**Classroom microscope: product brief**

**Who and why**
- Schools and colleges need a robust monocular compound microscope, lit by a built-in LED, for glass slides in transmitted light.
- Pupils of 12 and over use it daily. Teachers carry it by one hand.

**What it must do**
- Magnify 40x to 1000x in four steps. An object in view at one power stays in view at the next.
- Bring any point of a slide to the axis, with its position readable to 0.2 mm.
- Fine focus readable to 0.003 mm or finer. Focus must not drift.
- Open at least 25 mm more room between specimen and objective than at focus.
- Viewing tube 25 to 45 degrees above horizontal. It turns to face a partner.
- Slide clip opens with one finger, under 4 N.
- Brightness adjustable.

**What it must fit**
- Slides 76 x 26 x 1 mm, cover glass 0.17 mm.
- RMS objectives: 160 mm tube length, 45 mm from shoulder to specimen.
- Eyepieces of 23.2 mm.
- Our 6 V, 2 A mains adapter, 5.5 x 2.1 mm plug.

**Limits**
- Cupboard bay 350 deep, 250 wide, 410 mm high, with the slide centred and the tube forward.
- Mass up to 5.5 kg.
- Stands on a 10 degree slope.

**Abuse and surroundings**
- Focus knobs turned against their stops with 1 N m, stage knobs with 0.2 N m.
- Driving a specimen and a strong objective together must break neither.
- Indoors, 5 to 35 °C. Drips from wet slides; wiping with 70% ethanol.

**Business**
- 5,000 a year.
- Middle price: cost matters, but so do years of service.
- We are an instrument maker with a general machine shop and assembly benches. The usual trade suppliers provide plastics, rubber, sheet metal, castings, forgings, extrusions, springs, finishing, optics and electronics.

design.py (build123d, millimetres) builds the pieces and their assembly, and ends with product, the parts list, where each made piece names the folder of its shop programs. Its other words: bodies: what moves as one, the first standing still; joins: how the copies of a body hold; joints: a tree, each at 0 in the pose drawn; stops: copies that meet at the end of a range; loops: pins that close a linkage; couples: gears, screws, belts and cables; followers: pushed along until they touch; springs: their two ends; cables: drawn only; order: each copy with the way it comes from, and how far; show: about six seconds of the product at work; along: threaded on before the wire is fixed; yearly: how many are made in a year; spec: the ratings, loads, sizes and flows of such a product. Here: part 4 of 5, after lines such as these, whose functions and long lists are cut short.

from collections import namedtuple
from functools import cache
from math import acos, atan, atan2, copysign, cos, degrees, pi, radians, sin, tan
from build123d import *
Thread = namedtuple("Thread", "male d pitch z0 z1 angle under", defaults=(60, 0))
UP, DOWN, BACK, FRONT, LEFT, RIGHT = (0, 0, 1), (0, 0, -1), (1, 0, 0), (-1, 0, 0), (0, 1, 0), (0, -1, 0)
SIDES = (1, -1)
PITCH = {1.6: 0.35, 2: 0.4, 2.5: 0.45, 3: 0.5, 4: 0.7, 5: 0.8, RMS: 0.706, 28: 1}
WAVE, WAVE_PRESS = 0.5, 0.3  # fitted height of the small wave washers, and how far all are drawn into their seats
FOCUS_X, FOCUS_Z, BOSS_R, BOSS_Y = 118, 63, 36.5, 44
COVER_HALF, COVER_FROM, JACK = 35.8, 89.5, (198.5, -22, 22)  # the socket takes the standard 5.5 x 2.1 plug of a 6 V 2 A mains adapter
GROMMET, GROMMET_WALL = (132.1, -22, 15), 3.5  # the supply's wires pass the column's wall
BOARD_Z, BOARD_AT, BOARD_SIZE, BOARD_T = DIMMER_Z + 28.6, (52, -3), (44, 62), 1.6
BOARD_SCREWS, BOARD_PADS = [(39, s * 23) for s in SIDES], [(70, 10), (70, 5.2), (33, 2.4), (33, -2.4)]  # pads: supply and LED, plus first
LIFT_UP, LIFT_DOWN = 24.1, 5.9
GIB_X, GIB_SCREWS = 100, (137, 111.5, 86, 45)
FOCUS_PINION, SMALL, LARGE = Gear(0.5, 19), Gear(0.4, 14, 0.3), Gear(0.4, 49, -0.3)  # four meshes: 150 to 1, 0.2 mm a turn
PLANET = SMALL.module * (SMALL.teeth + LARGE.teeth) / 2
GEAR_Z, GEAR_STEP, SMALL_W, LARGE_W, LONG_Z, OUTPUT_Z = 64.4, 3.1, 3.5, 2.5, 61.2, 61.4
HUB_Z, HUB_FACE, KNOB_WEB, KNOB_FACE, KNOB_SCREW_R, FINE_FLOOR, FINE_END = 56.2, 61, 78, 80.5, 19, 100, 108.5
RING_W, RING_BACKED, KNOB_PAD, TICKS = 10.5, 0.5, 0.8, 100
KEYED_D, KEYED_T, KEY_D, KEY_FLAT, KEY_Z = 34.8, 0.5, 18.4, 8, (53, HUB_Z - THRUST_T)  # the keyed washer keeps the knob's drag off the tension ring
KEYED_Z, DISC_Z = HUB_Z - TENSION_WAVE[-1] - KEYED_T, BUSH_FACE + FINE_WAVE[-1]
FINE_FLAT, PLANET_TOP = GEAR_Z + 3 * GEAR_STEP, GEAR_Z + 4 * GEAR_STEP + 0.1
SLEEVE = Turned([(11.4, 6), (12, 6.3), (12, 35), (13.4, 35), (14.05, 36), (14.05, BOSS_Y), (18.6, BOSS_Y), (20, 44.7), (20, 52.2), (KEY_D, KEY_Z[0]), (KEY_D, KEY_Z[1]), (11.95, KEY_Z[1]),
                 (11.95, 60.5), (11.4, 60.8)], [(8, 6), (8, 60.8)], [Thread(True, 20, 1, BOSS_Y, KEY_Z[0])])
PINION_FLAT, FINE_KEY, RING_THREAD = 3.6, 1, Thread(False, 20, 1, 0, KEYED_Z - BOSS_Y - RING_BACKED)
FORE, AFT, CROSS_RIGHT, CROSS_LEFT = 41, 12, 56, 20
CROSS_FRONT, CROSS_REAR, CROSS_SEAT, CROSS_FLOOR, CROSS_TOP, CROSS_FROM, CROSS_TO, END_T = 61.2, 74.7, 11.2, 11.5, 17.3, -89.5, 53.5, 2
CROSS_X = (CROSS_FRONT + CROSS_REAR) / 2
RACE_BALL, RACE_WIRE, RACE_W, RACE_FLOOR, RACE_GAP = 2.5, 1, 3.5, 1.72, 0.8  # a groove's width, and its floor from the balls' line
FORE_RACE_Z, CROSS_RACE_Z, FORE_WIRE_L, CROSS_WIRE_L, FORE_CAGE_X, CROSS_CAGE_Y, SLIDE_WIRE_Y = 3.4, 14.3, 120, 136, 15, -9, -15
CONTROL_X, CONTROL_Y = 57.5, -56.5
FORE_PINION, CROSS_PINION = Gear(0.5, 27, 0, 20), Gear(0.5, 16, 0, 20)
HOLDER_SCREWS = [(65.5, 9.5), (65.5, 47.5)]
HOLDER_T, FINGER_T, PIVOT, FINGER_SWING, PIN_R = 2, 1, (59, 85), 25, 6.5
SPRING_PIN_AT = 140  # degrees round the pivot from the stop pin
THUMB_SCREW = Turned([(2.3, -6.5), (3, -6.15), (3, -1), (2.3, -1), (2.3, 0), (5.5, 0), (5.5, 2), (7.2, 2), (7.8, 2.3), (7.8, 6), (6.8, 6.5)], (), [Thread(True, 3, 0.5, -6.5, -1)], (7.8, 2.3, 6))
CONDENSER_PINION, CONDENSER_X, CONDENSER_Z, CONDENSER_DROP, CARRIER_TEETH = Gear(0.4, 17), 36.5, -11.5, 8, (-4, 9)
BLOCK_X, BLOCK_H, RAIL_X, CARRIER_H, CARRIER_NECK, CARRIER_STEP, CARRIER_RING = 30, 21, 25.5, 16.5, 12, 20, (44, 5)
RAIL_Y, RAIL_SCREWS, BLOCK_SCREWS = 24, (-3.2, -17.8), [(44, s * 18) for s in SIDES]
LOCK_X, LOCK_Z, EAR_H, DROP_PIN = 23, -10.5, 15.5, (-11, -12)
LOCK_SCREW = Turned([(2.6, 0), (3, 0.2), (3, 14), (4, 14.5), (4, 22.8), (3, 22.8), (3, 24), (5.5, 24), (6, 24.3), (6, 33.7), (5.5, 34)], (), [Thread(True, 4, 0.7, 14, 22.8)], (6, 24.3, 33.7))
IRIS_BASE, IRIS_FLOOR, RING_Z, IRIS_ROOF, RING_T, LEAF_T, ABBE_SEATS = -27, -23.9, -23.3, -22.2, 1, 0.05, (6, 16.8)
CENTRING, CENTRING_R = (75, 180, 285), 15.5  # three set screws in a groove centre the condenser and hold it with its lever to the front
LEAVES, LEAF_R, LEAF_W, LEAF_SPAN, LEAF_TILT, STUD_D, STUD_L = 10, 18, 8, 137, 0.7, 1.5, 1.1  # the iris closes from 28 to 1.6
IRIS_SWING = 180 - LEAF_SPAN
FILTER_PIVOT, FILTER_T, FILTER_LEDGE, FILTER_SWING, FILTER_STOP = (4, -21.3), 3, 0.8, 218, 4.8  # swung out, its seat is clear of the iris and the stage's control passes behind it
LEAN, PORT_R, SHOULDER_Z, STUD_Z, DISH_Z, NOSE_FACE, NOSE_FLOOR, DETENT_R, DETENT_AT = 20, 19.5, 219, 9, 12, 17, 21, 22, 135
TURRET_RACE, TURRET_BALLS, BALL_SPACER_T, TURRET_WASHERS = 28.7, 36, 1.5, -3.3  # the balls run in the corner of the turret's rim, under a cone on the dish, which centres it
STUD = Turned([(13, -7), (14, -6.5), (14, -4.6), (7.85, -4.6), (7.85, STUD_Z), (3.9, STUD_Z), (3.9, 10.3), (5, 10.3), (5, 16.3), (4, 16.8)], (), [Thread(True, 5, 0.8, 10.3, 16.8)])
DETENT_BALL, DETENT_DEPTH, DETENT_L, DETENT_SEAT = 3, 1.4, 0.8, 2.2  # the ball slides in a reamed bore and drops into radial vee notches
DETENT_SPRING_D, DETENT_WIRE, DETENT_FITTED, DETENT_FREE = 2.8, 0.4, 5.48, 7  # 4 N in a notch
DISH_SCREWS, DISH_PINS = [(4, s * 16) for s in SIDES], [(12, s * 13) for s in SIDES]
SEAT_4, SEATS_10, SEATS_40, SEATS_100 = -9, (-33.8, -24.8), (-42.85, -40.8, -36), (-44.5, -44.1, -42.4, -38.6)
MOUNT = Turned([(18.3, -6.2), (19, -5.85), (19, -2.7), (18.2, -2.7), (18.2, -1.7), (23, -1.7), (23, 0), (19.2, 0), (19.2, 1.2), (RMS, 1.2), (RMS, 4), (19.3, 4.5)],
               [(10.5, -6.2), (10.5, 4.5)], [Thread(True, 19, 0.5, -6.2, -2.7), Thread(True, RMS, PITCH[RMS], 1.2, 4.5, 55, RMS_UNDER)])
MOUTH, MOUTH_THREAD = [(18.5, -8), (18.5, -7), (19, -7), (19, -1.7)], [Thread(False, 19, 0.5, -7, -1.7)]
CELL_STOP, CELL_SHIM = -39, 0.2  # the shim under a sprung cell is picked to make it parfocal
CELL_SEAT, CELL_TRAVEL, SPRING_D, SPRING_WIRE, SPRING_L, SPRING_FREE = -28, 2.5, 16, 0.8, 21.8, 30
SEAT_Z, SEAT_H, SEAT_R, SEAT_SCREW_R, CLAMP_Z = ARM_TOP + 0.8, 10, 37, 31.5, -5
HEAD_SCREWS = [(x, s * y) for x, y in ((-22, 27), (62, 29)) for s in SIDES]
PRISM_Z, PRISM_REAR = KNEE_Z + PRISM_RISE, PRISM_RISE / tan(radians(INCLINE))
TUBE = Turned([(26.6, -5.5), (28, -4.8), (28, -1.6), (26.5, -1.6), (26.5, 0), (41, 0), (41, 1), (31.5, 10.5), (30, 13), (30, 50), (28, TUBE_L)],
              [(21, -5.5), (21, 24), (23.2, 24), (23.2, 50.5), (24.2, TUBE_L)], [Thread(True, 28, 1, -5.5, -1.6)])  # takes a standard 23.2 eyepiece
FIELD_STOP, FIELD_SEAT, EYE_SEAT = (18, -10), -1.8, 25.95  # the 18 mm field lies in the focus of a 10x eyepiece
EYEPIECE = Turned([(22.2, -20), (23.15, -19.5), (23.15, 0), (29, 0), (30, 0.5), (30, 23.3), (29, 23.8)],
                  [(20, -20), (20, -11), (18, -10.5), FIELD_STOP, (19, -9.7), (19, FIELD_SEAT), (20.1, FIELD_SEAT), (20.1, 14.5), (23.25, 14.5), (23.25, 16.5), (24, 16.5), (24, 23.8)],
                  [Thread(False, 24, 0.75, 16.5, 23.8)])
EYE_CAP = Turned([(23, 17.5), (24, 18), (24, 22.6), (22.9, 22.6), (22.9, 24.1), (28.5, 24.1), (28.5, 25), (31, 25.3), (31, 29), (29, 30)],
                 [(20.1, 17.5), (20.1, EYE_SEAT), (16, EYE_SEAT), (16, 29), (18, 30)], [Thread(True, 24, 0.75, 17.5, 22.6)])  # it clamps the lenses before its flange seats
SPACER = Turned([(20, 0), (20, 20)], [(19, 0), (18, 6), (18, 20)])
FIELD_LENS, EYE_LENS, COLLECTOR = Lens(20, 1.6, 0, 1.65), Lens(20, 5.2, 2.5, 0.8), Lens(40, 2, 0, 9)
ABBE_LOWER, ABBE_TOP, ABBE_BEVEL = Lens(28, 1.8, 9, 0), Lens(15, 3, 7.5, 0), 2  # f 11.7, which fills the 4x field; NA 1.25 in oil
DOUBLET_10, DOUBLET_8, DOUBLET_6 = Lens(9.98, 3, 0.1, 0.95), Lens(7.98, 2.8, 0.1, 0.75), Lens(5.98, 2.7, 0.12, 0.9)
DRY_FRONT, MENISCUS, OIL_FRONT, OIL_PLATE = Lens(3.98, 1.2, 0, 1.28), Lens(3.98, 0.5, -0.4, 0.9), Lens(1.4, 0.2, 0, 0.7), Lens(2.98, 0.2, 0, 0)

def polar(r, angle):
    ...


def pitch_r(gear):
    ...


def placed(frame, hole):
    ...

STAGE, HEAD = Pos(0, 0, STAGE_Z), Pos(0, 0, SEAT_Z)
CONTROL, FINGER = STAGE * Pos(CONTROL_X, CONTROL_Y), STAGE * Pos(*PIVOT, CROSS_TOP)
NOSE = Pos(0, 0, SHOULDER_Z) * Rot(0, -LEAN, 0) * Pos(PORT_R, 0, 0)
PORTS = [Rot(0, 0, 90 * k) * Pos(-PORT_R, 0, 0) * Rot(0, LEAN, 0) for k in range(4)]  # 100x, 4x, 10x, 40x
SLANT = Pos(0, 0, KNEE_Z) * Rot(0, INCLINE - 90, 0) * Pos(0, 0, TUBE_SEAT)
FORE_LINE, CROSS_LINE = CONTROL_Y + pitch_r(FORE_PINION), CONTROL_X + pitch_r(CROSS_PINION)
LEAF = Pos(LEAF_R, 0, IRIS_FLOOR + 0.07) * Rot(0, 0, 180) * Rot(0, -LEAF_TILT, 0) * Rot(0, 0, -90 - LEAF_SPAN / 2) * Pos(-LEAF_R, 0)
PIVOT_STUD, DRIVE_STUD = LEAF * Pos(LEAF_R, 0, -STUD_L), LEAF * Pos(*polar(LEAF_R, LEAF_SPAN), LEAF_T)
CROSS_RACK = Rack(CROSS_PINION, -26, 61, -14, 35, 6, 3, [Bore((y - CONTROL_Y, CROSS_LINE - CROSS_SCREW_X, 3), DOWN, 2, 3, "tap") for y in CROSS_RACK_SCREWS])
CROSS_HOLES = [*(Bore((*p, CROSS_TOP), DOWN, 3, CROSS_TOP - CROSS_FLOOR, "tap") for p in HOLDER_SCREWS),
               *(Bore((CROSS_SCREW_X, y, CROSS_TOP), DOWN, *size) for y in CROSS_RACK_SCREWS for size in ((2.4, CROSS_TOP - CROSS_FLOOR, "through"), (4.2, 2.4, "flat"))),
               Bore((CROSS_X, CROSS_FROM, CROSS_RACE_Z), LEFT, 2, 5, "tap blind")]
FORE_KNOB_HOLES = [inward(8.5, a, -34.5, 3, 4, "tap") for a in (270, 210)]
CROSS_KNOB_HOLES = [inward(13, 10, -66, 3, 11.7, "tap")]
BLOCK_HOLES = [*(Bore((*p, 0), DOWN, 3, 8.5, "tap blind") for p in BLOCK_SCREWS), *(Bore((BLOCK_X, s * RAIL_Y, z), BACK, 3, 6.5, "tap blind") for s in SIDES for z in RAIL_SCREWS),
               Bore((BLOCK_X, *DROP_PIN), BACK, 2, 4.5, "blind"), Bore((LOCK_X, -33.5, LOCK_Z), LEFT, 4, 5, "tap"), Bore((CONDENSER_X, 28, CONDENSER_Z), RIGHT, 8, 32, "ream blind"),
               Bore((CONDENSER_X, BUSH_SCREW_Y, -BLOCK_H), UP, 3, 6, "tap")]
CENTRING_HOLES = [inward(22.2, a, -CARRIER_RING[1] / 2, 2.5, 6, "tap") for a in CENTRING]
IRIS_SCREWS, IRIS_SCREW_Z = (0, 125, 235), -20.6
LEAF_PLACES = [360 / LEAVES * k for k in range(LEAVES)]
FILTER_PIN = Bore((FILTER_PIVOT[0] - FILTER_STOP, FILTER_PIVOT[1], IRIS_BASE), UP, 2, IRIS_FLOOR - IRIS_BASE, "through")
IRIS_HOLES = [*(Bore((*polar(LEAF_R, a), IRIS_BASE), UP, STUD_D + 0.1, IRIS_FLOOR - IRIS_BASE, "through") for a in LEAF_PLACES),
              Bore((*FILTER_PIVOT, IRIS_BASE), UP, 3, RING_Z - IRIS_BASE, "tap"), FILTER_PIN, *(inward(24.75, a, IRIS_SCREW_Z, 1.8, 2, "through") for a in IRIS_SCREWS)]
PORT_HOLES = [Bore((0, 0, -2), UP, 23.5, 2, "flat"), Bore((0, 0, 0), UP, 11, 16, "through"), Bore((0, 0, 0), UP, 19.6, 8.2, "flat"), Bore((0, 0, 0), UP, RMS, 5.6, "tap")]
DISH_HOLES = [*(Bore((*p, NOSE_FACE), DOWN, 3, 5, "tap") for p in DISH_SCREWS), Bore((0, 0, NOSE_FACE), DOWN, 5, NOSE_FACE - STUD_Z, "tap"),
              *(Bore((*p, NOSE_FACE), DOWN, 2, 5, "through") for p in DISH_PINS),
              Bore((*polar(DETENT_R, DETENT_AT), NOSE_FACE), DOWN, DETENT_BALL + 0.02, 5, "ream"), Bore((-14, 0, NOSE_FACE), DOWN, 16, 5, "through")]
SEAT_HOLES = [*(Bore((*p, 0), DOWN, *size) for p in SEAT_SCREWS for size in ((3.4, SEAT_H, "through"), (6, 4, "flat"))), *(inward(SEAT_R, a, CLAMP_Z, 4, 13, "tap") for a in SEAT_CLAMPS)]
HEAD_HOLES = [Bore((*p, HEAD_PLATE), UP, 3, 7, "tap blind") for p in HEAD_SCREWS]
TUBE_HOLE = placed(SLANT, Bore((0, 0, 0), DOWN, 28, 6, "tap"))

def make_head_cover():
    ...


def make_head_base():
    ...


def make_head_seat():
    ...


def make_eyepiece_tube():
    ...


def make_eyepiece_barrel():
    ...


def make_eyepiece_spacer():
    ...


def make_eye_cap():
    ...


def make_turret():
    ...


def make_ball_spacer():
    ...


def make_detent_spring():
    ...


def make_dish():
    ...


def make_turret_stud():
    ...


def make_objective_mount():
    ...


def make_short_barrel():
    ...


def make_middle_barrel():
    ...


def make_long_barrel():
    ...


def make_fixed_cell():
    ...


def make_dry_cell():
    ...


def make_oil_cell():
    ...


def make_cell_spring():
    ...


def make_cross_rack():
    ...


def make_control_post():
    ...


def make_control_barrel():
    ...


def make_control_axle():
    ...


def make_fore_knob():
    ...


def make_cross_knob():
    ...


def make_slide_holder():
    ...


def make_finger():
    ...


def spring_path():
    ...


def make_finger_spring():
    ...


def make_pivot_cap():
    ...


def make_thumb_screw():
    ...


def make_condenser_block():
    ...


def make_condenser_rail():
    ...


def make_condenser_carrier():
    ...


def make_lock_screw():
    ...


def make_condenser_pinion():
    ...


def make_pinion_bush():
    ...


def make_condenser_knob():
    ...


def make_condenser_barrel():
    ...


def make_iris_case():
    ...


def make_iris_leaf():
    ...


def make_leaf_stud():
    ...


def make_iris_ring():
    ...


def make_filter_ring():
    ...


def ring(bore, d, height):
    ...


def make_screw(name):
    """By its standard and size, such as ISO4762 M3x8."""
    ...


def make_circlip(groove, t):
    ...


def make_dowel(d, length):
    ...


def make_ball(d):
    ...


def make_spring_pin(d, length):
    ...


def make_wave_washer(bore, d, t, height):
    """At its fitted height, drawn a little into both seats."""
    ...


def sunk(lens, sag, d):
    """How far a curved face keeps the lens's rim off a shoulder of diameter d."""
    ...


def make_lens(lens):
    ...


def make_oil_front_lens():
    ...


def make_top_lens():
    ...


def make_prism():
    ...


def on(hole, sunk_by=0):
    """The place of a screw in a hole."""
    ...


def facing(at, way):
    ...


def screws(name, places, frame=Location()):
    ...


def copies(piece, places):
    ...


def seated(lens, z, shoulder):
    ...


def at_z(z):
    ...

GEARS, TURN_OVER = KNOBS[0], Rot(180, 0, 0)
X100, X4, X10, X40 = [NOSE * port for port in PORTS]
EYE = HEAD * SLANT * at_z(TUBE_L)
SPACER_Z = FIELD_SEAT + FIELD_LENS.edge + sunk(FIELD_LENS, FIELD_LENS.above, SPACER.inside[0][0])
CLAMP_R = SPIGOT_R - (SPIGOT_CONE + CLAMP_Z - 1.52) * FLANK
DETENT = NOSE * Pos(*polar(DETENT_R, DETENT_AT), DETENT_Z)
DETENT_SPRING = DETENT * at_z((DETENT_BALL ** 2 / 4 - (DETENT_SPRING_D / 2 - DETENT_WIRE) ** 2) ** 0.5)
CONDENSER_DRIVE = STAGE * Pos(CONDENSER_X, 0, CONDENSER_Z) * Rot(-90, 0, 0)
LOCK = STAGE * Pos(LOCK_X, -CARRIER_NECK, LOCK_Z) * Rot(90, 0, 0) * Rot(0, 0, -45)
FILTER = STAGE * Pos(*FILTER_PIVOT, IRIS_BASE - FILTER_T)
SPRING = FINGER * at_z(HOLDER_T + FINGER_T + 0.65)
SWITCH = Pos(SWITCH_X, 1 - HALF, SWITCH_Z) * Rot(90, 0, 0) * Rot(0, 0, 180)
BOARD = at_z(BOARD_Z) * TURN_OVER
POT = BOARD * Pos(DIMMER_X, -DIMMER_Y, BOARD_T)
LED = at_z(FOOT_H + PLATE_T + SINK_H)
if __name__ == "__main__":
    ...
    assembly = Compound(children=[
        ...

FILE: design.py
        STAGE * Pos(CROSS_LINE, CONTROL_Y, CROSS_FLOOR - CROSS_RACK.width) * Rot(0, 0, 90) * make_cross_rack(),  # Cross rack-1
        *screws("ISO4762 M2x6", [on(h, h.depth) for h in CROSS_HOLES if h.kind == "flat"], STAGE),  # Cross rack screw
        CONTROL * make_control_post(),  # Control post-1
        CONTROL * facing((0, -12.6, 4.5), RIGHT) * make_screw("ISO4026 M3x8"),  # Post screw-1
        CONTROL * make_control_barrel(),  # Control barrel-1
        CONTROL * make_control_axle(),  # Control axle-1
        CONTROL * make_fore_knob(),  # Fore knob-1
        *screws("ISO4026 M3x3", [on(h, 0.52) for h in FORE_KNOB_HOLES], CONTROL),  # Fore knob screw
        CONTROL * at_z(-46 - WAVE) * make_wave_washer(8.2, 14, 0.15, WAVE),  # Fore washer-1
        CONTROL * at_z(-47) * ring(8.1, 14, 0.5),  # Post shim-1
        CONTROL * at_z(-47.8) * make_circlip(7.6, 0.8),  # Post clip-1
        CONTROL * at_z(-53 - WAVE) * make_wave_washer(4.2, 8, 0.1, WAVE),  # Cross washer-1
        CONTROL * make_cross_knob(),  # Cross knob-1
        CONTROL * on(CROSS_KNOB_HOLES[0], 3.05) * make_screw("ISO4026 M3x8"),  # Cross knob screw-1
        STAGE * at_z(CROSS_TOP) * make_slide_holder(),  # Slide holder-1
        *copies(make_thumb_screw(), [STAGE * Pos(*p, CROSS_TOP + HOLDER_T) for p in HOLDER_SCREWS]),  # Thumb screw
        FINGER * at_z(HOLDER_T) * make_finger(),  # Finger-1
        FINGER * Pos(PIN_R, 0, 0.2) * make_dowel(2, 6),  # Finger stop pin-1
        FINGER * Pos(*polar(PIN_R, SPRING_PIN_AT), HOLDER_T + 0.05) * make_dowel(2, 4),  # Finger pin-1
        SPRING * make_finger_spring(),  # Finger spring-1
        FINGER * make_pivot_cap(),  # Pivot cap-1
        STAGE * make_condenser_block(),  # Condenser block-1
        *copies(make_condenser_rail(), [STAGE, STAGE * at_z(-BLOCK_H) * TURN_OVER]),  # Condenser rail
        *screws("ISO4762 M3x10", [facing((RAIL_X, s * RAIL_Y, z), FRONT) for s in SIDES for z in RAIL_SCREWS], STAGE),  # Rail screw
        STAGE * facing((BLOCK_X - 1.5, *DROP_PIN), FRONT) * make_spring_pin(2, 6),  # Drop pin-1
        STAGE * make_condenser_carrier(),  # Condenser carrier-1
        LOCK * make_lock_screw(),  # Lock screw-1
        CONDENSER_DRIVE * make_condenser_pinion(),  # Condenser pinion-1
        CONDENSER_DRIVE * make_pinion_bush(),  # Pinion bush-1
        STAGE * on(BLOCK_HOLES[-1], 0.52) * make_screw("ISO4026 M3x5"),  # Bush screw-1
        CONDENSER_DRIVE * at_z(33.5) * make_wave_washer(5.2, 9, 0.15, WAVE),  # Condenser washer-1
        CONDENSER_DRIVE * at_z(33.5 + WAVE) * make_condenser_knob(),  # Condenser knob-1
        STAGE * make_condenser_barrel(),  # Condenser barrel-1
        *screws("ISO4026 M2.5x6", [on(h, 22.2 - CENTRING_R - 6) for h in CENTRING_HOLES], STAGE),  # Centring screw
        STAGE * at_z(ABBE_SEATS[0] - ABBE_LOWER.edge) * make_lens(ABBE_LOWER),  # Condenser lower lens-1
        STAGE * at_z(ABBE_SEATS[1] - ABBE_TOP.edge) * make_top_lens(),  # Condenser top lens-1
        STAGE * make_iris_case(),  # Iris case-1
        *screws("ISO7045 M1.6x4", [on(h) for h in IRIS_HOLES[-3:]], STAGE),  # Iris screw
        *copies(make_iris_leaf(), [STAGE * Rot(0, 0, a) * LEAF for a in LEAF_PLACES]),  # Iris leaf
        *copies(make_leaf_stud(), [STAGE * Rot(0, 0, a) * stud for a in LEAF_PLACES for stud in (PIVOT_STUD, DRIVE_STUD)]),  # Leaf stud
        STAGE * at_z(RING_Z) * make_iris_ring(),  # Iris ring-1
        FILTER * Pos(*FILTER_PIVOT).inverse() * make_filter_ring(),  # Filter ring-1
        STAGE * on(FILTER_PIN, -1.8) * make_spring_pin(2, 4),  # Filter pin-1
        FILTER * make_wave_washer(3.2, 7, 0.1, WAVE),  # Filter washer-1
        FILTER * TURN_OVER * make_screw("ISO7045 M3x6"),  # Filter screw-1
        NOSE * make_dish(),  # Dish-1
        *screws("ISO4762 M3x8", [Pos(*p, NOSE_FLOOR) for p in DISH_SCREWS], NOSE),  # Dish screw
        *copies(make_spring_pin(2, 6), [NOSE * Pos(*p, NOSE_FACE + 3) for p in DISH_PINS]),  # Dish pin
        DETENT * make_ball(DETENT_BALL),  # Detent ball-1
        DETENT_SPRING * make_detent_spring(),  # Detent spring-1
        *copies(make_ball(RACE_BALL), [NOSE * at_z(DISH_Z + RACE_BALL / 2) * p for p in PolarLocations(TURRET_RACE - RACE_BALL / 2, TURRET_BALLS)]),  # Turret ball
        NOSE * at_z(DISH_Z) * make_ball_spacer(),  # Ball spacer-1
        NOSE * make_turret(),  # Turret-1
        NOSE * at_z(TURRET_WASHERS - 0.5) * ring(8.2, 14, 0.5),  # Thrust washer-1
        NOSE * at_z(TURRET_WASHERS - 0.7) * ring(8.1, 14, 0.2),  # Turret shim-1

        NOSE * at_z(-4.6) * make_wave_washer(8.2, 14, 0.15, 0.6),  # Turret washer-1
        NOSE * make_turret_stud(),  # Turret stud-1
        *copies(make_objective_mount(), [X100, X40, X10, X4]),  # Objective mount
        *copies(make_long_barrel(), [X100, X40]),  # Long barrel
        X100 * make_oil_cell(),  # Oil cell-1
        X40 * make_dry_cell(),  # Dry cell-1
        *copies(make_cell_spring(), [X100 * at_z(CELL_SEAT), X40 * at_z(CELL_SEAT)]),  # Cell spring
        *copies(ring(15.1, 17.9, CELL_SHIM), [X100 * at_z(CELL_STOP), X40 * at_z(CELL_STOP)]),  # Cell shim
        X10 * make_middle_barrel(),  # Middle barrel-1
        X10 * make_fixed_cell(),  # Fixed cell-1
        X4 * make_short_barrel(),  # Short barrel-1
        X100 * at_z(SEATS_100[0] - OIL_PLATE.edge) * make_oil_front_lens(),  # Oil front lens-1
        X100 * at_z(SEATS_100[1]) * make_lens(MENISCUS),  # Meniscus lens-1
        X40 * at_z(SEATS_40[0] - DRY_FRONT.edge - sunk(DRY_FRONT, DRY_FRONT.above, 3.6)) * make_lens(DRY_FRONT),  # Dry front lens-1
        *copies(make_lens(DOUBLET_6), [port * seated(DOUBLET_6, z, 3.8) for port, z in ((X100, SEATS_100[2]), (X40, SEATS_40[1]))]),  # Small doublet
        *copies(make_lens(DOUBLET_8), [port * seated(DOUBLET_8, z, 6) for port, z in ((X100, SEATS_100[3]), (X40, SEATS_40[2]), (X10, SEATS_10[0]))]),  # Middle doublet
        *copies(make_lens(DOUBLET_10), [port * seated(DOUBLET_10, z, 8) for port, z in ((X10, SEATS_10[1]), (X4, SEAT_4))]),  # Large doublet
        HEAD * make_head_seat(),  # Head seat-1
        *screws("ISO4762 M3x12", [on(h, h.depth) for h in SEAT_HOLES if h.kind == "flat"], HEAD),  # Seat screw
        HEAD * on(SEAT_HOLES[-3], SEAT_R - CLAMP_R - 16) * make_screw("ISO4026 M4x16"),  # Head clamp screw-1
        *screws("ISO4026 M4x12", [on(h, SEAT_R - CLAMP_R - 12) for h in SEAT_HOLES[-2:]], HEAD),  # Head rest screw
        HEAD * make_head_base(),  # Head base-1
        HEAD * at_z(PRISM_Z) * make_prism(),  # Prism-1
        HEAD * make_head_cover(),  # Head cover-1
        *screws("ISO10642 M3x10", [facing((*p, 0.14), DOWN) for p in HEAD_SCREWS], HEAD),  # Head screw
        HEAD * SLANT * make_eyepiece_tube(),  # Eyepiece tube-1
        EYE * make_eyepiece_barrel(),  # Eyepiece barrel-1
        EYE * at_z(FIELD_SEAT) * make_lens(FIELD_LENS),  # Field lens-1
        EYE * at_z(SPACER_Z) * make_eyepiece_spacer(),  # Eyepiece spacer-1
        EYE * seated(EYE_LENS, SPACER_Z + SPACER.inside[-1][1], SPACER.inside[-1][0]) * make_lens(EYE_LENS),  # Eye lens-1
        EYE * make_eye_cap(),  # Eye cap-1
    ])


def named(text):
    """Copies from a list such as "Gib, Gib screw 1-4, Coarse knob 2"; a bare name is its first copy."""
    names = []
    for item in text.split(", "):
        name, _, numbers = item.rpartition(" ") if item[-1].isdigit() else (item, "", "1")
        span = [int(n) for n in numbers.split("-")]
        names += [f"{name}-{n}" for n in range(span[0], span[-1] + 1)]
    return names


def point(frame, *at):
    return list((frame * Pos(*at)).position)


def way(frame, sign=1):
    return list(Plane(frame).z_dir * sign)


def made(material, finish, names, **more):
    return {name: {"folder": name.lower().replace(" ", "_"), "material": material, "finish": finish, **more} for name in names.split(", ")}


def bought(what, names, **more):
    return {name: {"bought": what, **more} for name in names.split(", ")}


def threads(*features):
    listed = []
    for f in features:
        if isinstance(f, Thread):
            listed.append({"male": f.male, "d": f.d, "pitch": f.pitch, "from": [0, 0, f.z0], "to": [0, 0, f.z1]})
        elif f.kind.startswith("tap"):
            listed.append({"male": False, "d": f.d, "pitch": PITCH[f.d], "from": f.at, "to": Vector(f.at) + Vector(f.way) * f.depth})
    return listed


def joint(name, kind, base, moves, frame, sign=1, **more):
    return {"name": name, "type": kind, "on": base, "moves": moves, "at": point(frame), "axis": way(frame, sign), **more}


def put(text, side=None, travel=30, **more):
    return {"put": [text] if text[0] == "@" else named(text), **({"from": side, "travel": travel} if side else {}), **more}


def group(name, *steps):
    return {"group": name, "steps": list(steps)}


def wire(colour, *route):
    return {"d": 1.4, "finish": f"{colour} plastic", "through": [["frame", at, heading] for at, heading in route]}


def from_socket(side):
    x, y, z = GROMMET
    return (point(Pos(JACK), -12.5, 2.5 * side), FRONT), ((165, y + 2 * side, 65), FRONT), ((x + 5, y + side, z), FRONT), ((x - 8, y + side, z), FRONT)


def act(name, moves, end, grip, at, by, curve):
    return {"act": name, "joint": moves, "from": 0, "to": end, "grip": grip, "at": at, "hold": "Stand-1", "by": by, "curve": curve, "source": "worked"}


def steady(end, force):
    return [[0, 0], [end / 50, force], [end, force]]


def sprung_objective(n, port, *front):
    up = way(port)
    return [group(f"objective {n}", *front, put(f"Small doublet {n}", up, 45), put(f"Middle doublet {n}", up, 45),
                  put(f"Cell shim {n}", way(port, -1)), put(f"Long barrel {n}", way(port, -1), 50), put(f"Cell spring {n}", up), put(f"Objective mount {n}", up)), put(f"@objective {n}", way(port, -1), 8)]


LIFT_RATIO, FORE_RATIO, CROSS_RATIO, DROP_RATIO = [radians(pitch_r(g)) for g in (FOCUS_PINION, FORE_PINION, CROSS_PINION, CONDENSER_PINION)]
MESH, RING_TIGHT = -SMALL.teeth / LARGE.teeth, HUB_Z - BOSS_Y - RING_BACKED - RING_W
GLASS, SPRINGY = {"material": "glass", "finish": "clear glass"}, {"material": "spring steel", "finish": "bright steel", "flexible": True}
PIN, SHIM = {"material": "spring steel", "finish": "blackened steel"}, {"material": "steel strip, cold rolled", "finish": "steel"}
STAINLESS = {"material": "stainless steel 304", "finish": "stainless steel"}
NOSE_UP, NOSE_DOWN, EYE_OUT = way(NOSE), way(NOSE, -1), way(EYE)
RACE_HOLDERS = {"Fore": ("Stage bed", "Stage bed", "Side rail", "Stage plate"), "Cross": ("Cross slide", "Cross slide", "Stage plate", "Rear rail")}
LEAF_NUMBERS = list(enumerate(LEAF_PLACES, 1))
PADS = [point(BOARD, x, y, BOARD_T) for x, y in BOARD_PADS]

pieces = {
    **made("aluminium A380", "#e2e2e2 paint", "Stand, Head cover"),
    **made("aluminium A380", "black paint", "Head base, Stage bracket, Stage plate, Condenser carrier"),
    **made("aluminium 6063-T6", "black anodised", "Focus guide, Focus slide, Stage bed, Side rail, Rear rail, Cross slide, End plate, Vernier, Fore knob, Cross knob"),
    **made("aluminium 6061-T6", "black anodised", "Dish, Head seat, Eyepiece tube, Eyepiece barrel, Eyepiece spacer, Eye cap, Short barrel, Middle barrel, Long barrel, Condenser block, Condenser barrel, Iris case, Pinion bush"),
    **made("aluminium 6061-T6", "aluminium", "Heat sink, Gear hub, Drive hub"),
    **made("brass C360", "brass", "Gib, Focus rack, Focus sleeve, Shaft bush, Control post, Objective mount"),
    **made("brass C260", "brass", "Ball cage"),
    **made("brass C360", "nickel", "Fore rack, Cross rack, Stop nut, Thumb screw, Lock screw"),
    **made("brass C360", "nickel", "Fixed cell, Dry cell, Oil cell", inside="black paint"),
    **made("brass C360", "satin chrome", "Turret, Pivot cap"),
    **made("acetal (POM)", "black plastic", "Condenser rail, Ball spacer"),
    **made("stainless steel 303", "stainless steel", "Control barrel, Condenser pinion, Turret stud"),
    **made("steel C45", "blackened steel", "Focus pinion, Control axle"),
    **made("alloy steel 42CrMo4", "blackened steel", "Fine shaft, Stepped gear, Long gear, Output gear"),  # the gears bear a hand on the coarse knob at a stop
    **made("nickel silver", "nickel silver", "Iris ring"),
    **made("stainless steel 304", "stainless steel", "Slide holder, Finger, Coarse shaft, Yoke"),
    **made("stainless steel 304", "blackened steel", "Leaf stud"),
    **made("stainless spring steel 301", "blackened steel", "Iris leaf", flexible=True),
    **made("stainless spring steel 301", "stainless steel", "Keyed washer, Friction disc"),
    **made("spring steel", "bright steel", "Fore wire, Cross wire"),
    **made("spring steel", "blackened steel", "Cell spring, Finger spring, Detent spring"),
    **made("galvanised steel DX51D", "zinc steel", "Bottom plate"),
    **made("ABS", "#e2e2e2 plastic", "Rear cover"),
    **made("ABS", "#d8303c plastic", "Right insert, Left insert"),
    **made("ABS", "#4c4c54 plastic", "Light housing"),
    **made("ABS", "black plastic", "Tension ring, Coarse knob, Fine knob, Dial knob, Knob cap, Dimmer wheel, Condenser knob"),
    **made("PA6-GF30", "black plastic", "Filter ring"),
    **made("PA6", "white plastic", "Input gear"),
    **made("rubber EPDM", "black rubber", "Front foot, Rear foot"),
    **made("FR4", "green plastic", "Driver board"),
    **bought("ISO7045 M1.6x4", "Iris screw", finish="blackened steel"), **bought("ISO10642 M2x6", "End screw"), **bought("ISO7045 M3x6", "Filter screw", finish="blackened steel"),
    **bought("ISO7045 M3x6", "Sink screw"), **bought("ISO7045 M3x8", "Cover screw, Board screw, Side screw", finish="blackened steel"),
    **bought("ISO7045 M3x10", "Foot screw"), **bought("ISO7045 M3x25", "Knob screw"), **bought("TAPPING 2.9x13", "Housing screw"), **bought("ISO10642 M3x10", "Head screw"),
    **bought("ISO4762 M2x6", "Cross rack screw"), **bought("ISO4762 M2x8", "Rear rail screw", finish="blackened steel"),
    **bought("ISO4762 M3x8", "Cross travel screw, Side rail screw, Dish screw"), **bought("ISO4762 M3x10", "Fore travel screw, Bed screw, Rail screw"),
    **bought("ISO4762 M3x12", "Seat screw"), **bought("ISO4762 M3x16", "Focus rack screw"), **bought("ISO4762 M4x10", "Bracket screw"), **bought("ISO4762 M4x16", "Guide screw"),
    **bought("ISO4026 M3x3", "Fore knob screw", finish="blackened steel"), **bought("ISO4026 M4x6", "Hub screw"),
    **bought("ISO4026 M2.5x6", "Centring screw", finish="blackened steel"), **bought("ISO4026 M3x5", "Bush screw", finish="blackened steel"),
    **bought("ISO4026 M3x8", "Gib screw, Post screw, Cross knob screw", finish="blackened steel"),
    **bought("ISO4026 M4x12", "Head rest screw"), **bought("ISO4026 M4x16", "Stop screw, Head clamp screw"),
    **bought("ISO10511 M3", "Fine nut"), **bought("ISO4035 M8x1", "Socket nut"), **bought("BALL 2.5", "Stage ball, Turret ball"), **bought("BALL 3", "Detent ball"),
    **bought("shaft circlip DIN 471 8 x 0.8, groove 7.6 x 0.9", "Post clip", **PIN, flexible=True),
    **bought("hardened dowel pin ISO 8734 3 x 24", "Planet pin", material="hardened steel", finish="bright steel"),
    **bought("ISO2338 2x4", "Finger pin", **STAINLESS), **bought("ISO2338 2x6", "Finger stop pin", **STAINLESS),
    **bought("slotted spring pin ISO 8752 1 x 4, heavy duty, 0.7 kN", "Cage pin", **PIN),
    **bought("slotted spring pin ISO 8752 2 x 4, heavy duty, 2.82 kN", "Filter pin", **PIN),
    **bought("slotted spring pin ISO 8752 2 x 6, heavy duty, 2.82 kN", "Dish pin, Drop pin", **PIN),
    **bought("slotted spring pin ISO 8752 3 x 16, heavy duty, 6.32 kN", "Low stop pin", **PIN),
    **bought("shim ring 3 x 6 x 0.5, steel, DIN 988", "Rack shim", **SHIM), **bought("shim ring 12 x 18 x 0.5, steel, DIN 988", "Hub shim", **SHIM),
    **bought("shim ring 8 x 14 x 0.5, steel, DIN 988", "Post shim", **SHIM), **bought("shim ring 8 x 14 x 0.2, steel, DIN 988", "Turret shim", **SHIM),
    **bought("precision shim ring 15 x 18 x 0.2, steel", "Cell shim", **SHIM), **bought("PTFE washer 8.2 x 14 x 0.5", "Thrust washer", material="PTFE", finish="white plastic"),
    **bought("rubber grommet for an 8 mm hole, 8 x 5, 3.5 mm panel", "Grommet", material="rubber", finish="black rubber"),
    **bought("wave spring washer 3.2 x 7 x 0.1, for 3 mm shaft, 10 N", "Filter washer", **SPRINGY),
    **bought("wave spring washer for bearing 624, 12.6 x 10 x 0.2, 15 N", "Fine washer", **SPRINGY),
    **bought("wave spring washer 4.2 x 8 x 0.1, for 4 mm shaft, 15 N", "Cross washer", **SPRINGY),
    **bought("wave spring washer 5.2 x 9 x 0.15, for 5 mm shaft, 25 N", "Condenser washer", **SPRINGY),
    **bought("wave spring washer 8.2 x 14 x 0.15, for 8 mm shaft, 25 N", "Turret washer, Fore washer", **SPRINGY),
    **bought("wave spring washer for bearing 6202, 34.6 x 29 x 0.4, 60 N", "Tension washer", **SPRINGY),
    **bought("JACK 5.5x2.1", "Power socket"),
    **bought("snap-in rocker switch 21 x 15, 1-pole, 6 A, 3 N", "Switch housing, Switch rocker", material="pa66", finish="black plastic"),
    **bought("board potentiometer 9 mm, 1k linear, D shaft, 12 N mm", "Potentiometer body, Potentiometer shaft", material="aluminium", finish="zinc steel"),
    **bought("white LED 3 W 3.3 V 900 mA on a 20 mm aluminium star", "LED", material="aluminium", finish="white plastic", grams=2),
    **bought("aspheric collector lens 40 mm, f 50 mm, one face frosted", "Collector lens", **GLASS),
    **bought("singlet lens 28 mm, plano-convex, f 30 mm", "Condenser lower lens", **GLASS), **bought("hyperhemispherical lens 15 mm, f 14.5 mm", "Condenser top lens", **GLASS),
    **bought("immersion front lens on a 3 mm window, f 1.35 mm, NA 1.25", "Oil front lens", **GLASS), **bought("meniscus lens 4 mm, f 6 mm, lanthanum glass", "Meniscus lens", **GLASS),
    **bought("front lens 4 mm, plano-convex, f 4.2 mm, NA 0.65", "Dry front lens", **GLASS),
    **bought("cemented doublet lens 6 mm, f 12 mm", "Small doublet", **GLASS), **bought("cemented doublet lens 8 mm, f 25 mm", "Middle doublet", **GLASS),
    **bought("cemented doublet lens 10 mm, f 31 mm", "Large doublet", **GLASS), **bought("cemented doublet lens 20 mm, f 30 mm", "Eye lens", **GLASS),
    **bought("singlet lens 20 mm, plano-convex, f 60 mm", "Field lens", **GLASS), **bought("Littrow prism 40 x 22, long leg silvered, 60 degree deviation", "Prism", **GLASS),
}
for piece, features in {
    "Turret": [placed(port, PORT_HOLES[-1]) for port in PORTS], "Objective mount": MOUNT.threads, "Short barrel": MOUTH_THREAD, "Middle barrel": MOUTH_THREAD,
    "Long barrel": MOUTH_THREAD, "Dish": DISH_HOLES, "Turret stud": STUD.threads, "Head cover": [TUBE_HOLE, *HEAD_HOLES],
    "Eyepiece tube": TUBE.threads, "Eyepiece barrel": EYEPIECE.threads, "Eye cap": EYE_CAP.threads, "Focus sleeve": SLEEVE.threads, "Tension ring": [RING_THREAD],
    "Cross slide": CROSS_HOLES, "Thumb screw": THUMB_SCREW.threads, "Condenser block": BLOCK_HOLES, "Lock screw": LOCK_SCREW.threads,
}.items():
    pieces[piece]["threads"] = threads(*features)

product = {
    "name": "Monocular compound microscope with LED illumination",
    "yearly": 5000,
    "pieces": pieces,
    "bodies": {name: named(text) for name, text in {
        "frame": "Stand",  # with the left ring, a locked collar, and the stop and gib screws, which are set once and locked
        "gear case": "Gear hub, Planet pin, Yoke, Coarse shaft, Drive hub, Hub screw, Coarse knob 1-2, Knob screw 1-4, Shaft bush 1-2, Fine washer 1-2",
        "output gear": "Output gear",
        "pinion": "Focus pinion",
        "fine shaft": "Fine shaft, Input gear, Friction disc 1-2, Dial knob, Fine knob, Fine nut 1-2, Knob cap 1-2",
        "gear 1": "Stepped gear",
        "gear 2": "Stepped gear 2",
        "gear 3": "Long gear",
        "tension ring": "Tension ring",
        "keyed washer": "Keyed washer",
        "bracket": "Focus slide, Focus rack, Rack shim 1-2, Focus rack screw 1-2, Stage bracket, Bracket screw 1-4, Stage bed, Bed screw 1-6, Fore travel screw, Vernier, Fore rack, Side screw 1-3, "
                   "Fore wire 1-4, Cage pin 1-4, Condenser block, Condenser rail 1-2, Rail screw 1-4, Drop pin, Pinion bush, Bush screw, Condenser washer",
        "stage": "Stage plate, Side rail, Side rail screw 1-3, Rear rail, Rear rail screw 1-5, Fore wire 5-8, Cross wire 5-8, Cross travel screw, "
                 "Control post, Post screw, Post shim, Post clip, Fore washer, Cross washer",
        "fore cages": "Ball cage 1-2, Stage ball 1-16",
        "cross cages": "Ball cage 3-4, Stage ball 17-32",
        "fore knob": "Control barrel, Fore knob, Fore knob screw 1-2",
        "cross knob": "Control axle, Cross knob, Cross knob screw",
        "holder": "Cross slide, Cross wire 1-4, Cage pin 5-8, End plate, End screw, Cross rack, Cross rack screw 1-2, Slide holder, Thumb screw 1-2, Finger stop pin, Pivot cap, Finger spring",
        "finger": "Finger, Finger pin",
        "lock screw": "Lock screw",
        "condenser knob": "Condenser pinion, Condenser knob",
        "condenser": "Condenser carrier, Centring screw 1-3, Condenser barrel, Condenser lower lens, Condenser top lens, Iris case, Iris screw 1-3, Filter pin, Filter washer, Filter screw",
        "iris ring": "Iris ring",
        **{f"leaf {n}": f"Iris leaf {n}, Leaf stud {2 * n - 1}-{2 * n}" for n, _ in LEAF_NUMBERS},
        "filter ring": "Filter ring",
        "turret": "Turret, Objective mount 1-4, Long barrel 1-2, Cell shim 1-2, Cell spring 1-2, Middle barrel, Short barrel, Fixed cell, Middle doublet 3, Large doublet 1-2",
        "detent ball": "Detent ball",
        "oil tip": "Oil cell, Oil front lens, Meniscus lens, Small doublet, Middle doublet",
        "dry tip": "Dry cell, Dry front lens, Small doublet 2, Middle doublet 2",
        "head clamp": "Head clamp screw",
        "head": "Head base, Prism, Head cover, Head screw 1-4, Eyepiece tube",
        "eyepiece": "Eyepiece barrel, Field lens, Eyepiece spacer, Eye lens, Eye cap",
        "dimmer": "Potentiometer shaft, Dimmer wheel",
        "rocker": "Switch rocker",
    }.items()},
    "joins": [[*named(pair), how] for how, pairs in {
        "glue": ["Right insert, Stand", "Left insert, Stand", "Collector lens, Light housing", "Prism, Head base", "Knob cap, Dial knob", "Knob cap 2, Fine knob",
                 "Condenser lower lens, Condenser barrel", "Condenser top lens, Condenser barrel", "Oil front lens, Oil cell", "Meniscus lens, Oil cell", "Dry front lens, Dry cell",
                 *(f"{lens} doublet {n}, {cell} cell" for lens in ("Small", "Middle") for n, cell in ((1, "Oil"), (2, "Dry"))),
                 "Middle doublet 3, Fixed cell", "Large doublet, Fixed cell", "Fixed cell, Middle barrel", "Large doublet 2, Short barrel", "Dimmer wheel, Potentiometer shaft",
                 *(f"{way_of} wire {n + 1}, {grooved[n // 2]}" for way_of, grooved in RACE_HOLDERS.items() for n in range(8)),
                 # The rest is thread lock, on screws that are set or that something turns against
                 *(f"Gib screw {n}, Focus guide" for n in (1, 2, 3, 4)), *(f"{screw} screw {n}, {nut}" for screw, nut in (("Head rest", "Head seat"), ("Fore knob", "Fore knob")) for n in (1, 2)),
                 "Cross knob screw, Cross knob", "Hub screw, Drive hub", "Filter screw, Iris case", "Turret stud, Dish", "Post screw, Stage plate", "Bush screw, Condenser block",
                 "Tension ring 2, Focus sleeve 2", *(f"Objective mount {n}, {barrel}" for n, barrel in enumerate(("Long barrel", "Long barrel 2", "Middle barrel", "Short barrel"), 1))],
        "press": ["Focus sleeve, Stand", "Focus sleeve 2, Stand", "Low stop pin, Focus guide", "Planet pin, Gear hub",
                  "Shaft bush, Coarse knob", "Shaft bush 2, Coarse knob 2", "Pivot cap, Slide holder", "Drop pin, Condenser block", "Dish pin, Dish", "Dish pin 2, Dish",
                  *(f"Cage pin {n}, {'Stage bed' if n < 5 else 'Cross slide'}" for n in range(1, 9)),
                  "Filter pin, Iris case", "Condenser knob, Condenser pinion"],
        "weld": ["Finger stop pin, Slide holder", "Finger pin, Finger",  # by laser, from below
                 *(f"Leaf stud {2 * n - k}, Iris leaf {n}" for n, _ in LEAF_NUMBERS for k in (0, 1))],
        "braze": ["Coarse shaft, Yoke"],
        "snap": ["Switch housing, Stand"],
        "solder": ["Potentiometer body, Driver board"],
    }.items() for pair in pairs],
    "joints": [
        joint("coarse", "hinge", "frame", "gear case", GEARS * at_z(HUB_FACE), -1, range=[-LIFT_DOWN / LIFT_RATIO, LIFT_UP / LIFT_RATIO], holds_by=named("Tension washer, Gear hub")),
        joint("fine", "hinge", "gear case", "fine shaft", GEARS * at_z(KNOB_WEB), -1, holds_by=named("Fine washer, Friction disc")),
        *(joint(f"gear {n}", "hinge", "gear case", f"gear {n}", GEARS * Pos(n % 2 * PLANET, 0, FINE_FLAT), -1) for n in (1, 2, 3)),
        joint("reduction", "hinge", "gear case", "output gear", GEARS * at_z(OUTPUT_Z), -1),
        joint("pinion", "hinge", "frame", "pinion", GEARS, -1),
        joint("tension", "screw", "frame", "tension ring", GEARS * at_z(BOSS_Y), pitch=1, range=[-360 * RING_BACKED, 360 * RING_TIGHT]),
        joint("keyed washer", "slide", "frame", "keyed washer", GEARS * at_z(KEYED_Z), range=[-RING_BACKED, RING_TIGHT]),
        joint("lift", "slide", "frame", "bracket", Pos(GIB_X, 0, FOCUS_Z), range=[-LIFT_DOWN, LIFT_UP]),
        joint("fore", "slide", "bracket", "stage", STAGE * facing((0, 0, 3), BACK), range=[-FORE, AFT]),
        joint("fore knob", "hinge", "stage", "fore knob", CONTROL, range=[-FORE / FORE_RATIO, AFT / FORE_RATIO], holds_by=named("Fore washer, Fore knob")),
        joint("cross", "slide", "stage", "holder", STAGE * facing((CROSS_X, 0, 14), LEFT), range=[-CROSS_RIGHT, CROSS_LEFT]),
        joint("cross knob", "hinge", "stage", "cross knob", CONTROL, range=[-CROSS_RIGHT / CROSS_RATIO, CROSS_LEFT / CROSS_RATIO], holds_by=named("Cross washer, Cross knob")),
        joint("fore cages", "slide", "bracket", "fore cages", STAGE * facing((0, 0, FORE_RACE_Z), BACK), range=[-FORE / 2, AFT / 2]),
        joint("cross cages", "slide", "holder", "cross cages", STAGE * facing((CROSS_X, 0, CROSS_RACE_Z), LEFT), range=[-CROSS_LEFT / 2, CROSS_RIGHT / 2]),
        joint("finger", "hinge", "holder", "finger", FINGER, -1, range=[0, FINGER_SWING]),
        joint("lock", "screw", "bracket", "lock screw", LOCK, pitch=0.7, range=[0, 32 * 360], comes_out=True),
        joint("condenser", "slide", "bracket", "condenser", STAGE * Pos(BLOCK_X, 0, CONDENSER_Z), range=[-CONDENSER_DROP, 0]),
        joint("condenser knob", "hinge", "bracket", "condenser knob", CONDENSER_DRIVE, range=[-CONDENSER_DROP / DROP_RATIO, 0], after={"lock": 180}, holds_by=named("Condenser washer, Condenser knob")),
        joint("iris", "hinge", "condenser", "iris ring", STAGE * at_z(RING_Z), range=[-IRIS_SWING, IRIS_SWING]),  # damping grease and the rub of its leaves keep it set
        *(joint(f"leaf {n}", "hinge", "condenser", f"leaf {n}", STAGE * Pos(*polar(LEAF_R, a), IRIS_FLOOR)) for n, a in LEAF_NUMBERS),
        joint("filter", "hinge", "condenser", "filter ring", FILTER, -1, range=[0, FILTER_SWING], holds_by=named("Filter washer, Filter ring")),
        joint("turret", "hinge", "frame", "turret", NOSE, holds_by=named("Detent ball, Turret")),
        joint("detent", "slide", "frame", "detent ball", DETENT, range=[0, 0.8]),
        joint("oil tip", "slide", "turret", "oil tip", X100 * at_z(CELL_SEAT), range=[0, CELL_TRAVEL]),
        joint("dry tip", "slide", "turret", "dry tip", X40 * at_z(CELL_SEAT), range=[0, CELL_TRAVEL]),
        joint("head clamp", "screw", "frame", "head clamp", HEAD * on(SEAT_HOLES[-3]), pitch=0.7, range=[0, 23 * 360], comes_out=True),
        joint("head", "hinge", "frame", "head", HEAD, after={"head clamp": 30}, holds_by=named("Head clamp screw, Head base")),
        joint("eyepiece", "slide", "head", "eyepiece", EYE, range=[0, 25], loose=True),  # it can also turn, as can both sprung tips
        joint("dimmer", "hinge", "frame", "dimmer", POT * at_z(10), range=[0, 300]),
        joint("switch", "hinge", "frame", "rocker", SWITCH * facing((0, 0, 1), LEFT), range=[0, 20]),
    ],
    "stops": [{"joint": name, "at": at, "between": named(pair)} for name, at, pair in [
        ("lift", LIFT_UP, "Focus slide, Stop screw"), ("lift", -LIFT_DOWN, "Focus rack, Low stop pin"),
        *(("fore", at, "Stage plate, Fore travel screw") for at in (-FORE, AFT)), *(("cross", at, "Cross slide, Cross travel screw") for at in (-CROSS_RIGHT, CROSS_LEFT)),
        *(("finger", at, "Finger, Finger stop pin") for at in (0, FINGER_SWING)), *(("iris", s * IRIS_SWING, "Iris ring, Iris case") for s in SIDES),
        ("condenser", 0, "Condenser carrier, Stage bed"), ("condenser", -CONDENSER_DROP, "Condenser carrier, Drop pin"),
        *((tip, at, f"{cell}, {stop} {n}") for n, tip, cell in ((1, "oil tip", "Oil cell"), (2, "dry tip", "Dry cell")) for at, stop in ((0, "Cell shim"), (CELL_TRAVEL, "Objective mount"))),
    ]],
    "couples": [{"follows": follower, "drive": drive, "ratio": ratio, "between": named(pair)} for follower, drive, ratio, pair in [
        ("gear 1", "fine", MESH, "Stepped gear, Input gear"), ("gear 2", "gear 1", MESH, "Stepped gear 2, Stepped gear"),
        ("gear 3", "gear 2", MESH, "Long gear, Stepped gear 2"), ("reduction", "gear 3", MESH, "Output gear, Long gear"),
        ("lift", "pinion", LIFT_RATIO, "Focus rack, Focus pinion"),
        ("fore", "fore knob", FORE_RATIO, "Fore rack, Control barrel"), ("cross", "cross knob", CROSS_RATIO, "Cross rack, Control axle"),
        ("condenser", "condenser knob", DROP_RATIO, "Condenser carrier, Condenser pinion"),
    ]],
    "loops": [{"between": ["output gear", "pinion"], "at": point(GEARS, PINION_FLAT, 0, OUTPUT_Z + LARGE_W / 2), "axis": LEFT},
              *({"type": "slot", "between": ["iris ring", f"leaf {n}"], "at": (at := point(STAGE * Rot(0, 0, a) * DRIVE_STUD)), "axis": UP, "along": [*at[:2], 0]} for n, a in LEAF_NUMBERS)],
    "followers": [{"joint": "detent", "between": named("Detent ball, Turret"), "toward": -1}, {"joint": "keyed washer", "between": named("Keyed washer, Tension ring"), "toward": -1}],
    "springs": [{"copy": "Tension washer-1", "from": ["keyed washer", point(GEARS, 0, 0, KEYED_Z + KEYED_T)], "to": ["gear case", point(GEARS, 0, 0, HUB_Z)]},
                {"copy": "Detent spring-1", "from": ["detent ball", point(DETENT_SPRING)], "to": ["frame", point(DETENT_SPRING, 0, 0, DETENT_FITTED)]},
                {"copy": "Finger spring-1", "from": ["finger", point(SPRING, spring_path() @ 0)], "to": ["holder", point(SPRING, spring_path() @ 1)]},
                *({"copy": f"Cell spring-{n}", "from": [tip, point(port, 0, 0, CELL_SEAT)], "to": ["turret", point(port, 0, 0, CELL_SEAT + SPRING_L)]}
                  for n, tip, port in ((1, "oil tip", X100), (2, "dry tip", X40)))],
    # The wires are long enough to be soldered with the rear cover and the bottom plate off.
    "cables": [wire("red", *from_socket(-1), ((100, -23.5, 11), FRONT), ((80, -18, 13), FRONT), (point(SWITCH, 0, 0, -19), RIGHT)),
               wire("black", *from_socket(1), ((100, -19, 11), FRONT), (PADS[1], UP)),
               wire("red", (point(SWITCH, 7, 0, -19), LEFT), (PADS[0], UP)),
               *(wire(colour, (pad, DOWN), ((10, s * 30, 14), FRONT), ((-26, s * 14, 16), (0, -s, 0)), ((-17, s * 3, 25), BACK), (point(LED, -7.5, s * 2.5, 1.6), (1, 0, -1)))
                 for colour, pad, s in (("red", PADS[2], -1), ("black", PADS[3], 1)))],
    "order": [
        put("Stand"), put("Grommet", BACK),
        group("focus slide", put("Focus slide"), put("Rack shim 1-2", BACK), put("Focus rack", BACK), put("Focus rack screw 1-2", FRONT)),
        group("focus guide", put("Focus guide"), put("Low stop pin", BACK), put("@focus slide", UP, 130), put("Gib", UP, 130), put("Gib screw 1-4", RIGHT)),
        put("@focus guide", DOWN, 150), put("Guide screw 1-4", BACK, 90), put("Stop screw", UP, 20), put("Stop nut", UP, 15),
        put("Focus pinion", RIGHT, 130), put("Focus sleeve", RIGHT, 70), put("Focus sleeve 2", LEFT, 80), put("Tension ring", RIGHT), put("Tension ring 2", LEFT, 40),
        put("Keyed washer", RIGHT), put("Tension washer", RIGHT), group("gear hub", put("Gear hub"), put("Planet pin", RIGHT)), put("@gear hub", RIGHT), put("Output gear", RIGHT),
        group("coarse shaft", put("Coarse shaft"), put("Yoke", RIGHT)), put("@coarse shaft", RIGHT, 170), put("Hub shim", LEFT), put("Drive hub", LEFT, 60), put("Hub screw", BACK),
        put("Fine shaft", RIGHT, 190), *(put(gear, RIGHT, 50) for gear in ("Long gear", "Stepped gear 2", "Stepped gear", "Input gear")),
        *(group(f"knob {n}", put(f"Coarse knob {n}"), put(f"Shaft bush {n}", side)) for n, side in ((1, RIGHT), (2, LEFT))),
        *(put(text, side, 60) for n, side, knob in ((1, RIGHT, "Dial knob"), (2, LEFT, "Fine knob"))
          for text in (f"@knob {n}", f"Knob screw {2 * n - 1}-{2 * n}", f"Fine washer {n}", f"Friction disc {n}", knob, f"Fine nut {n}", f"Knob cap {n}")),
        *(group(f"leaf {n}", put(f"Iris leaf {n}"), put(f"Leaf stud {2 * n - 1}", DOWN), put(f"Leaf stud {2 * n}", UP)) for n, _ in LEAF_NUMBERS),
        # The last leaves are tucked under the first
        group("iris", put("Iris case"), *(put(f"@leaf {n}", UP) for n, _ in LEAF_NUMBERS[::-1]), put("Iris ring", UP),
              put("Filter pin", DOWN), put("Filter ring", DOWN), put("Filter washer", DOWN), put("Filter screw", DOWN)),
        group("condenser", put("Condenser barrel"), put("Condenser top lens", DOWN, 45), put("Condenser lower lens", DOWN, 40), put("@iris", DOWN),
              *(put(f"Iris screw {n}", (*polar(1, a), 0)) for n, a in enumerate(IRIS_SCREWS, 1))),
        group("substage", put("Condenser block"), put("Drop pin", FRONT), put("Condenser pinion", LEFT, 40), put("Pinion bush", LEFT, 50), put("Bush screw", DOWN), put("Condenser washer", LEFT),
              put("Condenser knob", LEFT), put("Condenser carrier", FRONT), put("Condenser rail 1-2", UP), put("Rail screw 1-4", FRONT, 12)),
        # Grease holds the balls until their race is shut; the rails are set last
        *(group(f"cage {n}", put(f"Ball cage {n}"), put(f"Stage ball {8 * n - 7}-{8 * n}", LEFT if n < 3 else BACK)) for n in (1, 2, 3, 4)),
        group("cross slide", put("Cross slide"), put("Cross wire 1-2", FRONT), put("Cage pin 5-6", FRONT), put("Cross wire 3-4", BACK), put("Cage pin 7-8", BACK),
              put("Cross rack", DOWN), put("Cross rack screw 1-2", UP), put("End plate", RIGHT), put("End screw", RIGHT), put("@cage 3", FRONT), put("@cage 4", BACK)),
        group("side rail", put("Side rail"), put("Fore wire 5-6", RIGHT)), group("rear rail", put("Rear rail"), put("Cross wire 7-8", FRONT)),
        group("plate", put("Stage plate"), put("Fore wire 7-8", FRONT, 130), put("Cross wire 5-6", BACK),
              put("@side rail", DOWN), put("Side rail screw 1-3", DOWN), put("@rear rail", UP), put("Rear rail screw 1-5", UP)),
        group("holder", put("Slide holder"), put("Finger stop pin", UP), group("finger", put("Finger"), put("Finger pin", UP)), put("@finger", UP), put("Finger spring", UP), put("Pivot cap", UP)),

        group("stage", put("Stage bed"), put("Fore wire 1-2", LEFT), put("Cage pin 1-2", LEFT), put("Fore wire 3-4", RIGHT), put("Cage pin 3-4", RIGHT), put("@cage 1", LEFT), put("@cage 2", RIGHT),
              put("Stage bracket", DOWN), put("@substage", DOWN), put("Bed screw 1-6", UP), put("Fore rack", DOWN), put("Vernier", DOWN), put("Side screw 1-3", DOWN, 9),
              put("@plate", FRONT, 140), put("Fore travel screw", DOWN), put("@cross slide", RIGHT, 140), put("Cross travel screw", DOWN),
              put("Control axle", DOWN, 20, lead=2 * pi * pitch_r(CROSS_PINION) / tan(radians(CROSS_PINION.helix)), at=point(CONTROL)),
              put("Control post", DOWN, 90), put("Post screw", RIGHT),
              put("Control barrel", DOWN, 80, lead=2 * pi * pitch_r(FORE_PINION) / tan(radians(FORE_PINION.helix)), at=point(CONTROL)),
              put("Fore knob", DOWN, 50), *(put(f"Fore knob screw {n}", way(on(h)), 12) for n, h in enumerate(FORE_KNOB_HOLES, 1)),
              put("Fore washer", DOWN), put("Post shim", DOWN), put("Post clip", DOWN), put("Cross washer", DOWN), put("Cross knob", DOWN), put("Cross knob screw", way(on(CROSS_KNOB_HOLES[0])), 15),
              put("Lock screw", RIGHT), put("@condenser", DOWN, 45), *(put(f"Centring screw {n}", way(on(h)), 8) for n, h in enumerate(CENTRING_HOLES, 1)),
              put("@holder", UP), put("Thumb screw 1-2", UP)),
        put("@stage", FRONT, 60), put("Bracket screw 1-4", FRONT, 20),
        group("light housing", put("Light housing"), put("Collector lens", UP)), put("@light housing", path=[[0, 0, 4], [-10, 0, 6], [-140, 0, 0]]), put("Housing screw 1-2", DOWN, 60),
        group("board", put("Driver board"), put("Potentiometer body, Potentiometer shaft", DOWN), put("Dimmer wheel", DOWN)),
        put("@board", path=[[0, -7, 0], [0, 0, -45]]), put("Board screw 1-2", DOWN, 45), put("Switch housing, Switch rocker", RIGHT),
        group("rear cover", put("Rear cover"), put("Power socket", BACK), put("Socket nut", FRONT)), put("@rear cover", BACK, 110), put("Cover screw 1-3", BACK),
        group("lamp", put("Heat sink"), put("LED", UP), put("Sink screw 3-4", UP), put("Bottom plate", DOWN), put("Sink screw 1-2", DOWN)),
        put("@lamp", DOWN), put("Front foot 1-2, Rear foot 1-2", DOWN), put("Foot screw 1-6", DOWN), put("Right insert", RIGHT), put("Left insert", LEFT),
        group("nosepiece", put("Turret"), put("Ball spacer", NOSE_UP), put(f"Turret ball 1-{TURRET_BALLS}", NOSE_UP), group("dish", put("Dish"), put("Dish pin 1-2", NOSE_UP)), put("@dish", NOSE_UP),
              *(put(text, NOSE_DOWN) for text in ("Thrust washer", "Turret shim", "Turret washer", "Turret stud")), put("Detent ball", NOSE_UP), put("Detent spring", NOSE_UP)),
        put("@nosepiece", NOSE_DOWN), put("Dish screw 1-2", NOSE_UP, 55),
        *sprung_objective(1, X100, put("Oil cell"), put("Oil front lens", way(X100, -1)), put("Meniscus lens", way(X100), 45)),
        *sprung_objective(2, X40, put("Dry cell"), put("Dry front lens", way(X40, -1))),
        group("objective 3", put("Fixed cell"), put("Middle doublet 3", way(X10)), put("Large doublet", way(X10)), put("Middle barrel", way(X10, -1), 45), put("Objective mount 3", way(X10))),
        put("@objective 3", way(X10, -1), 8),
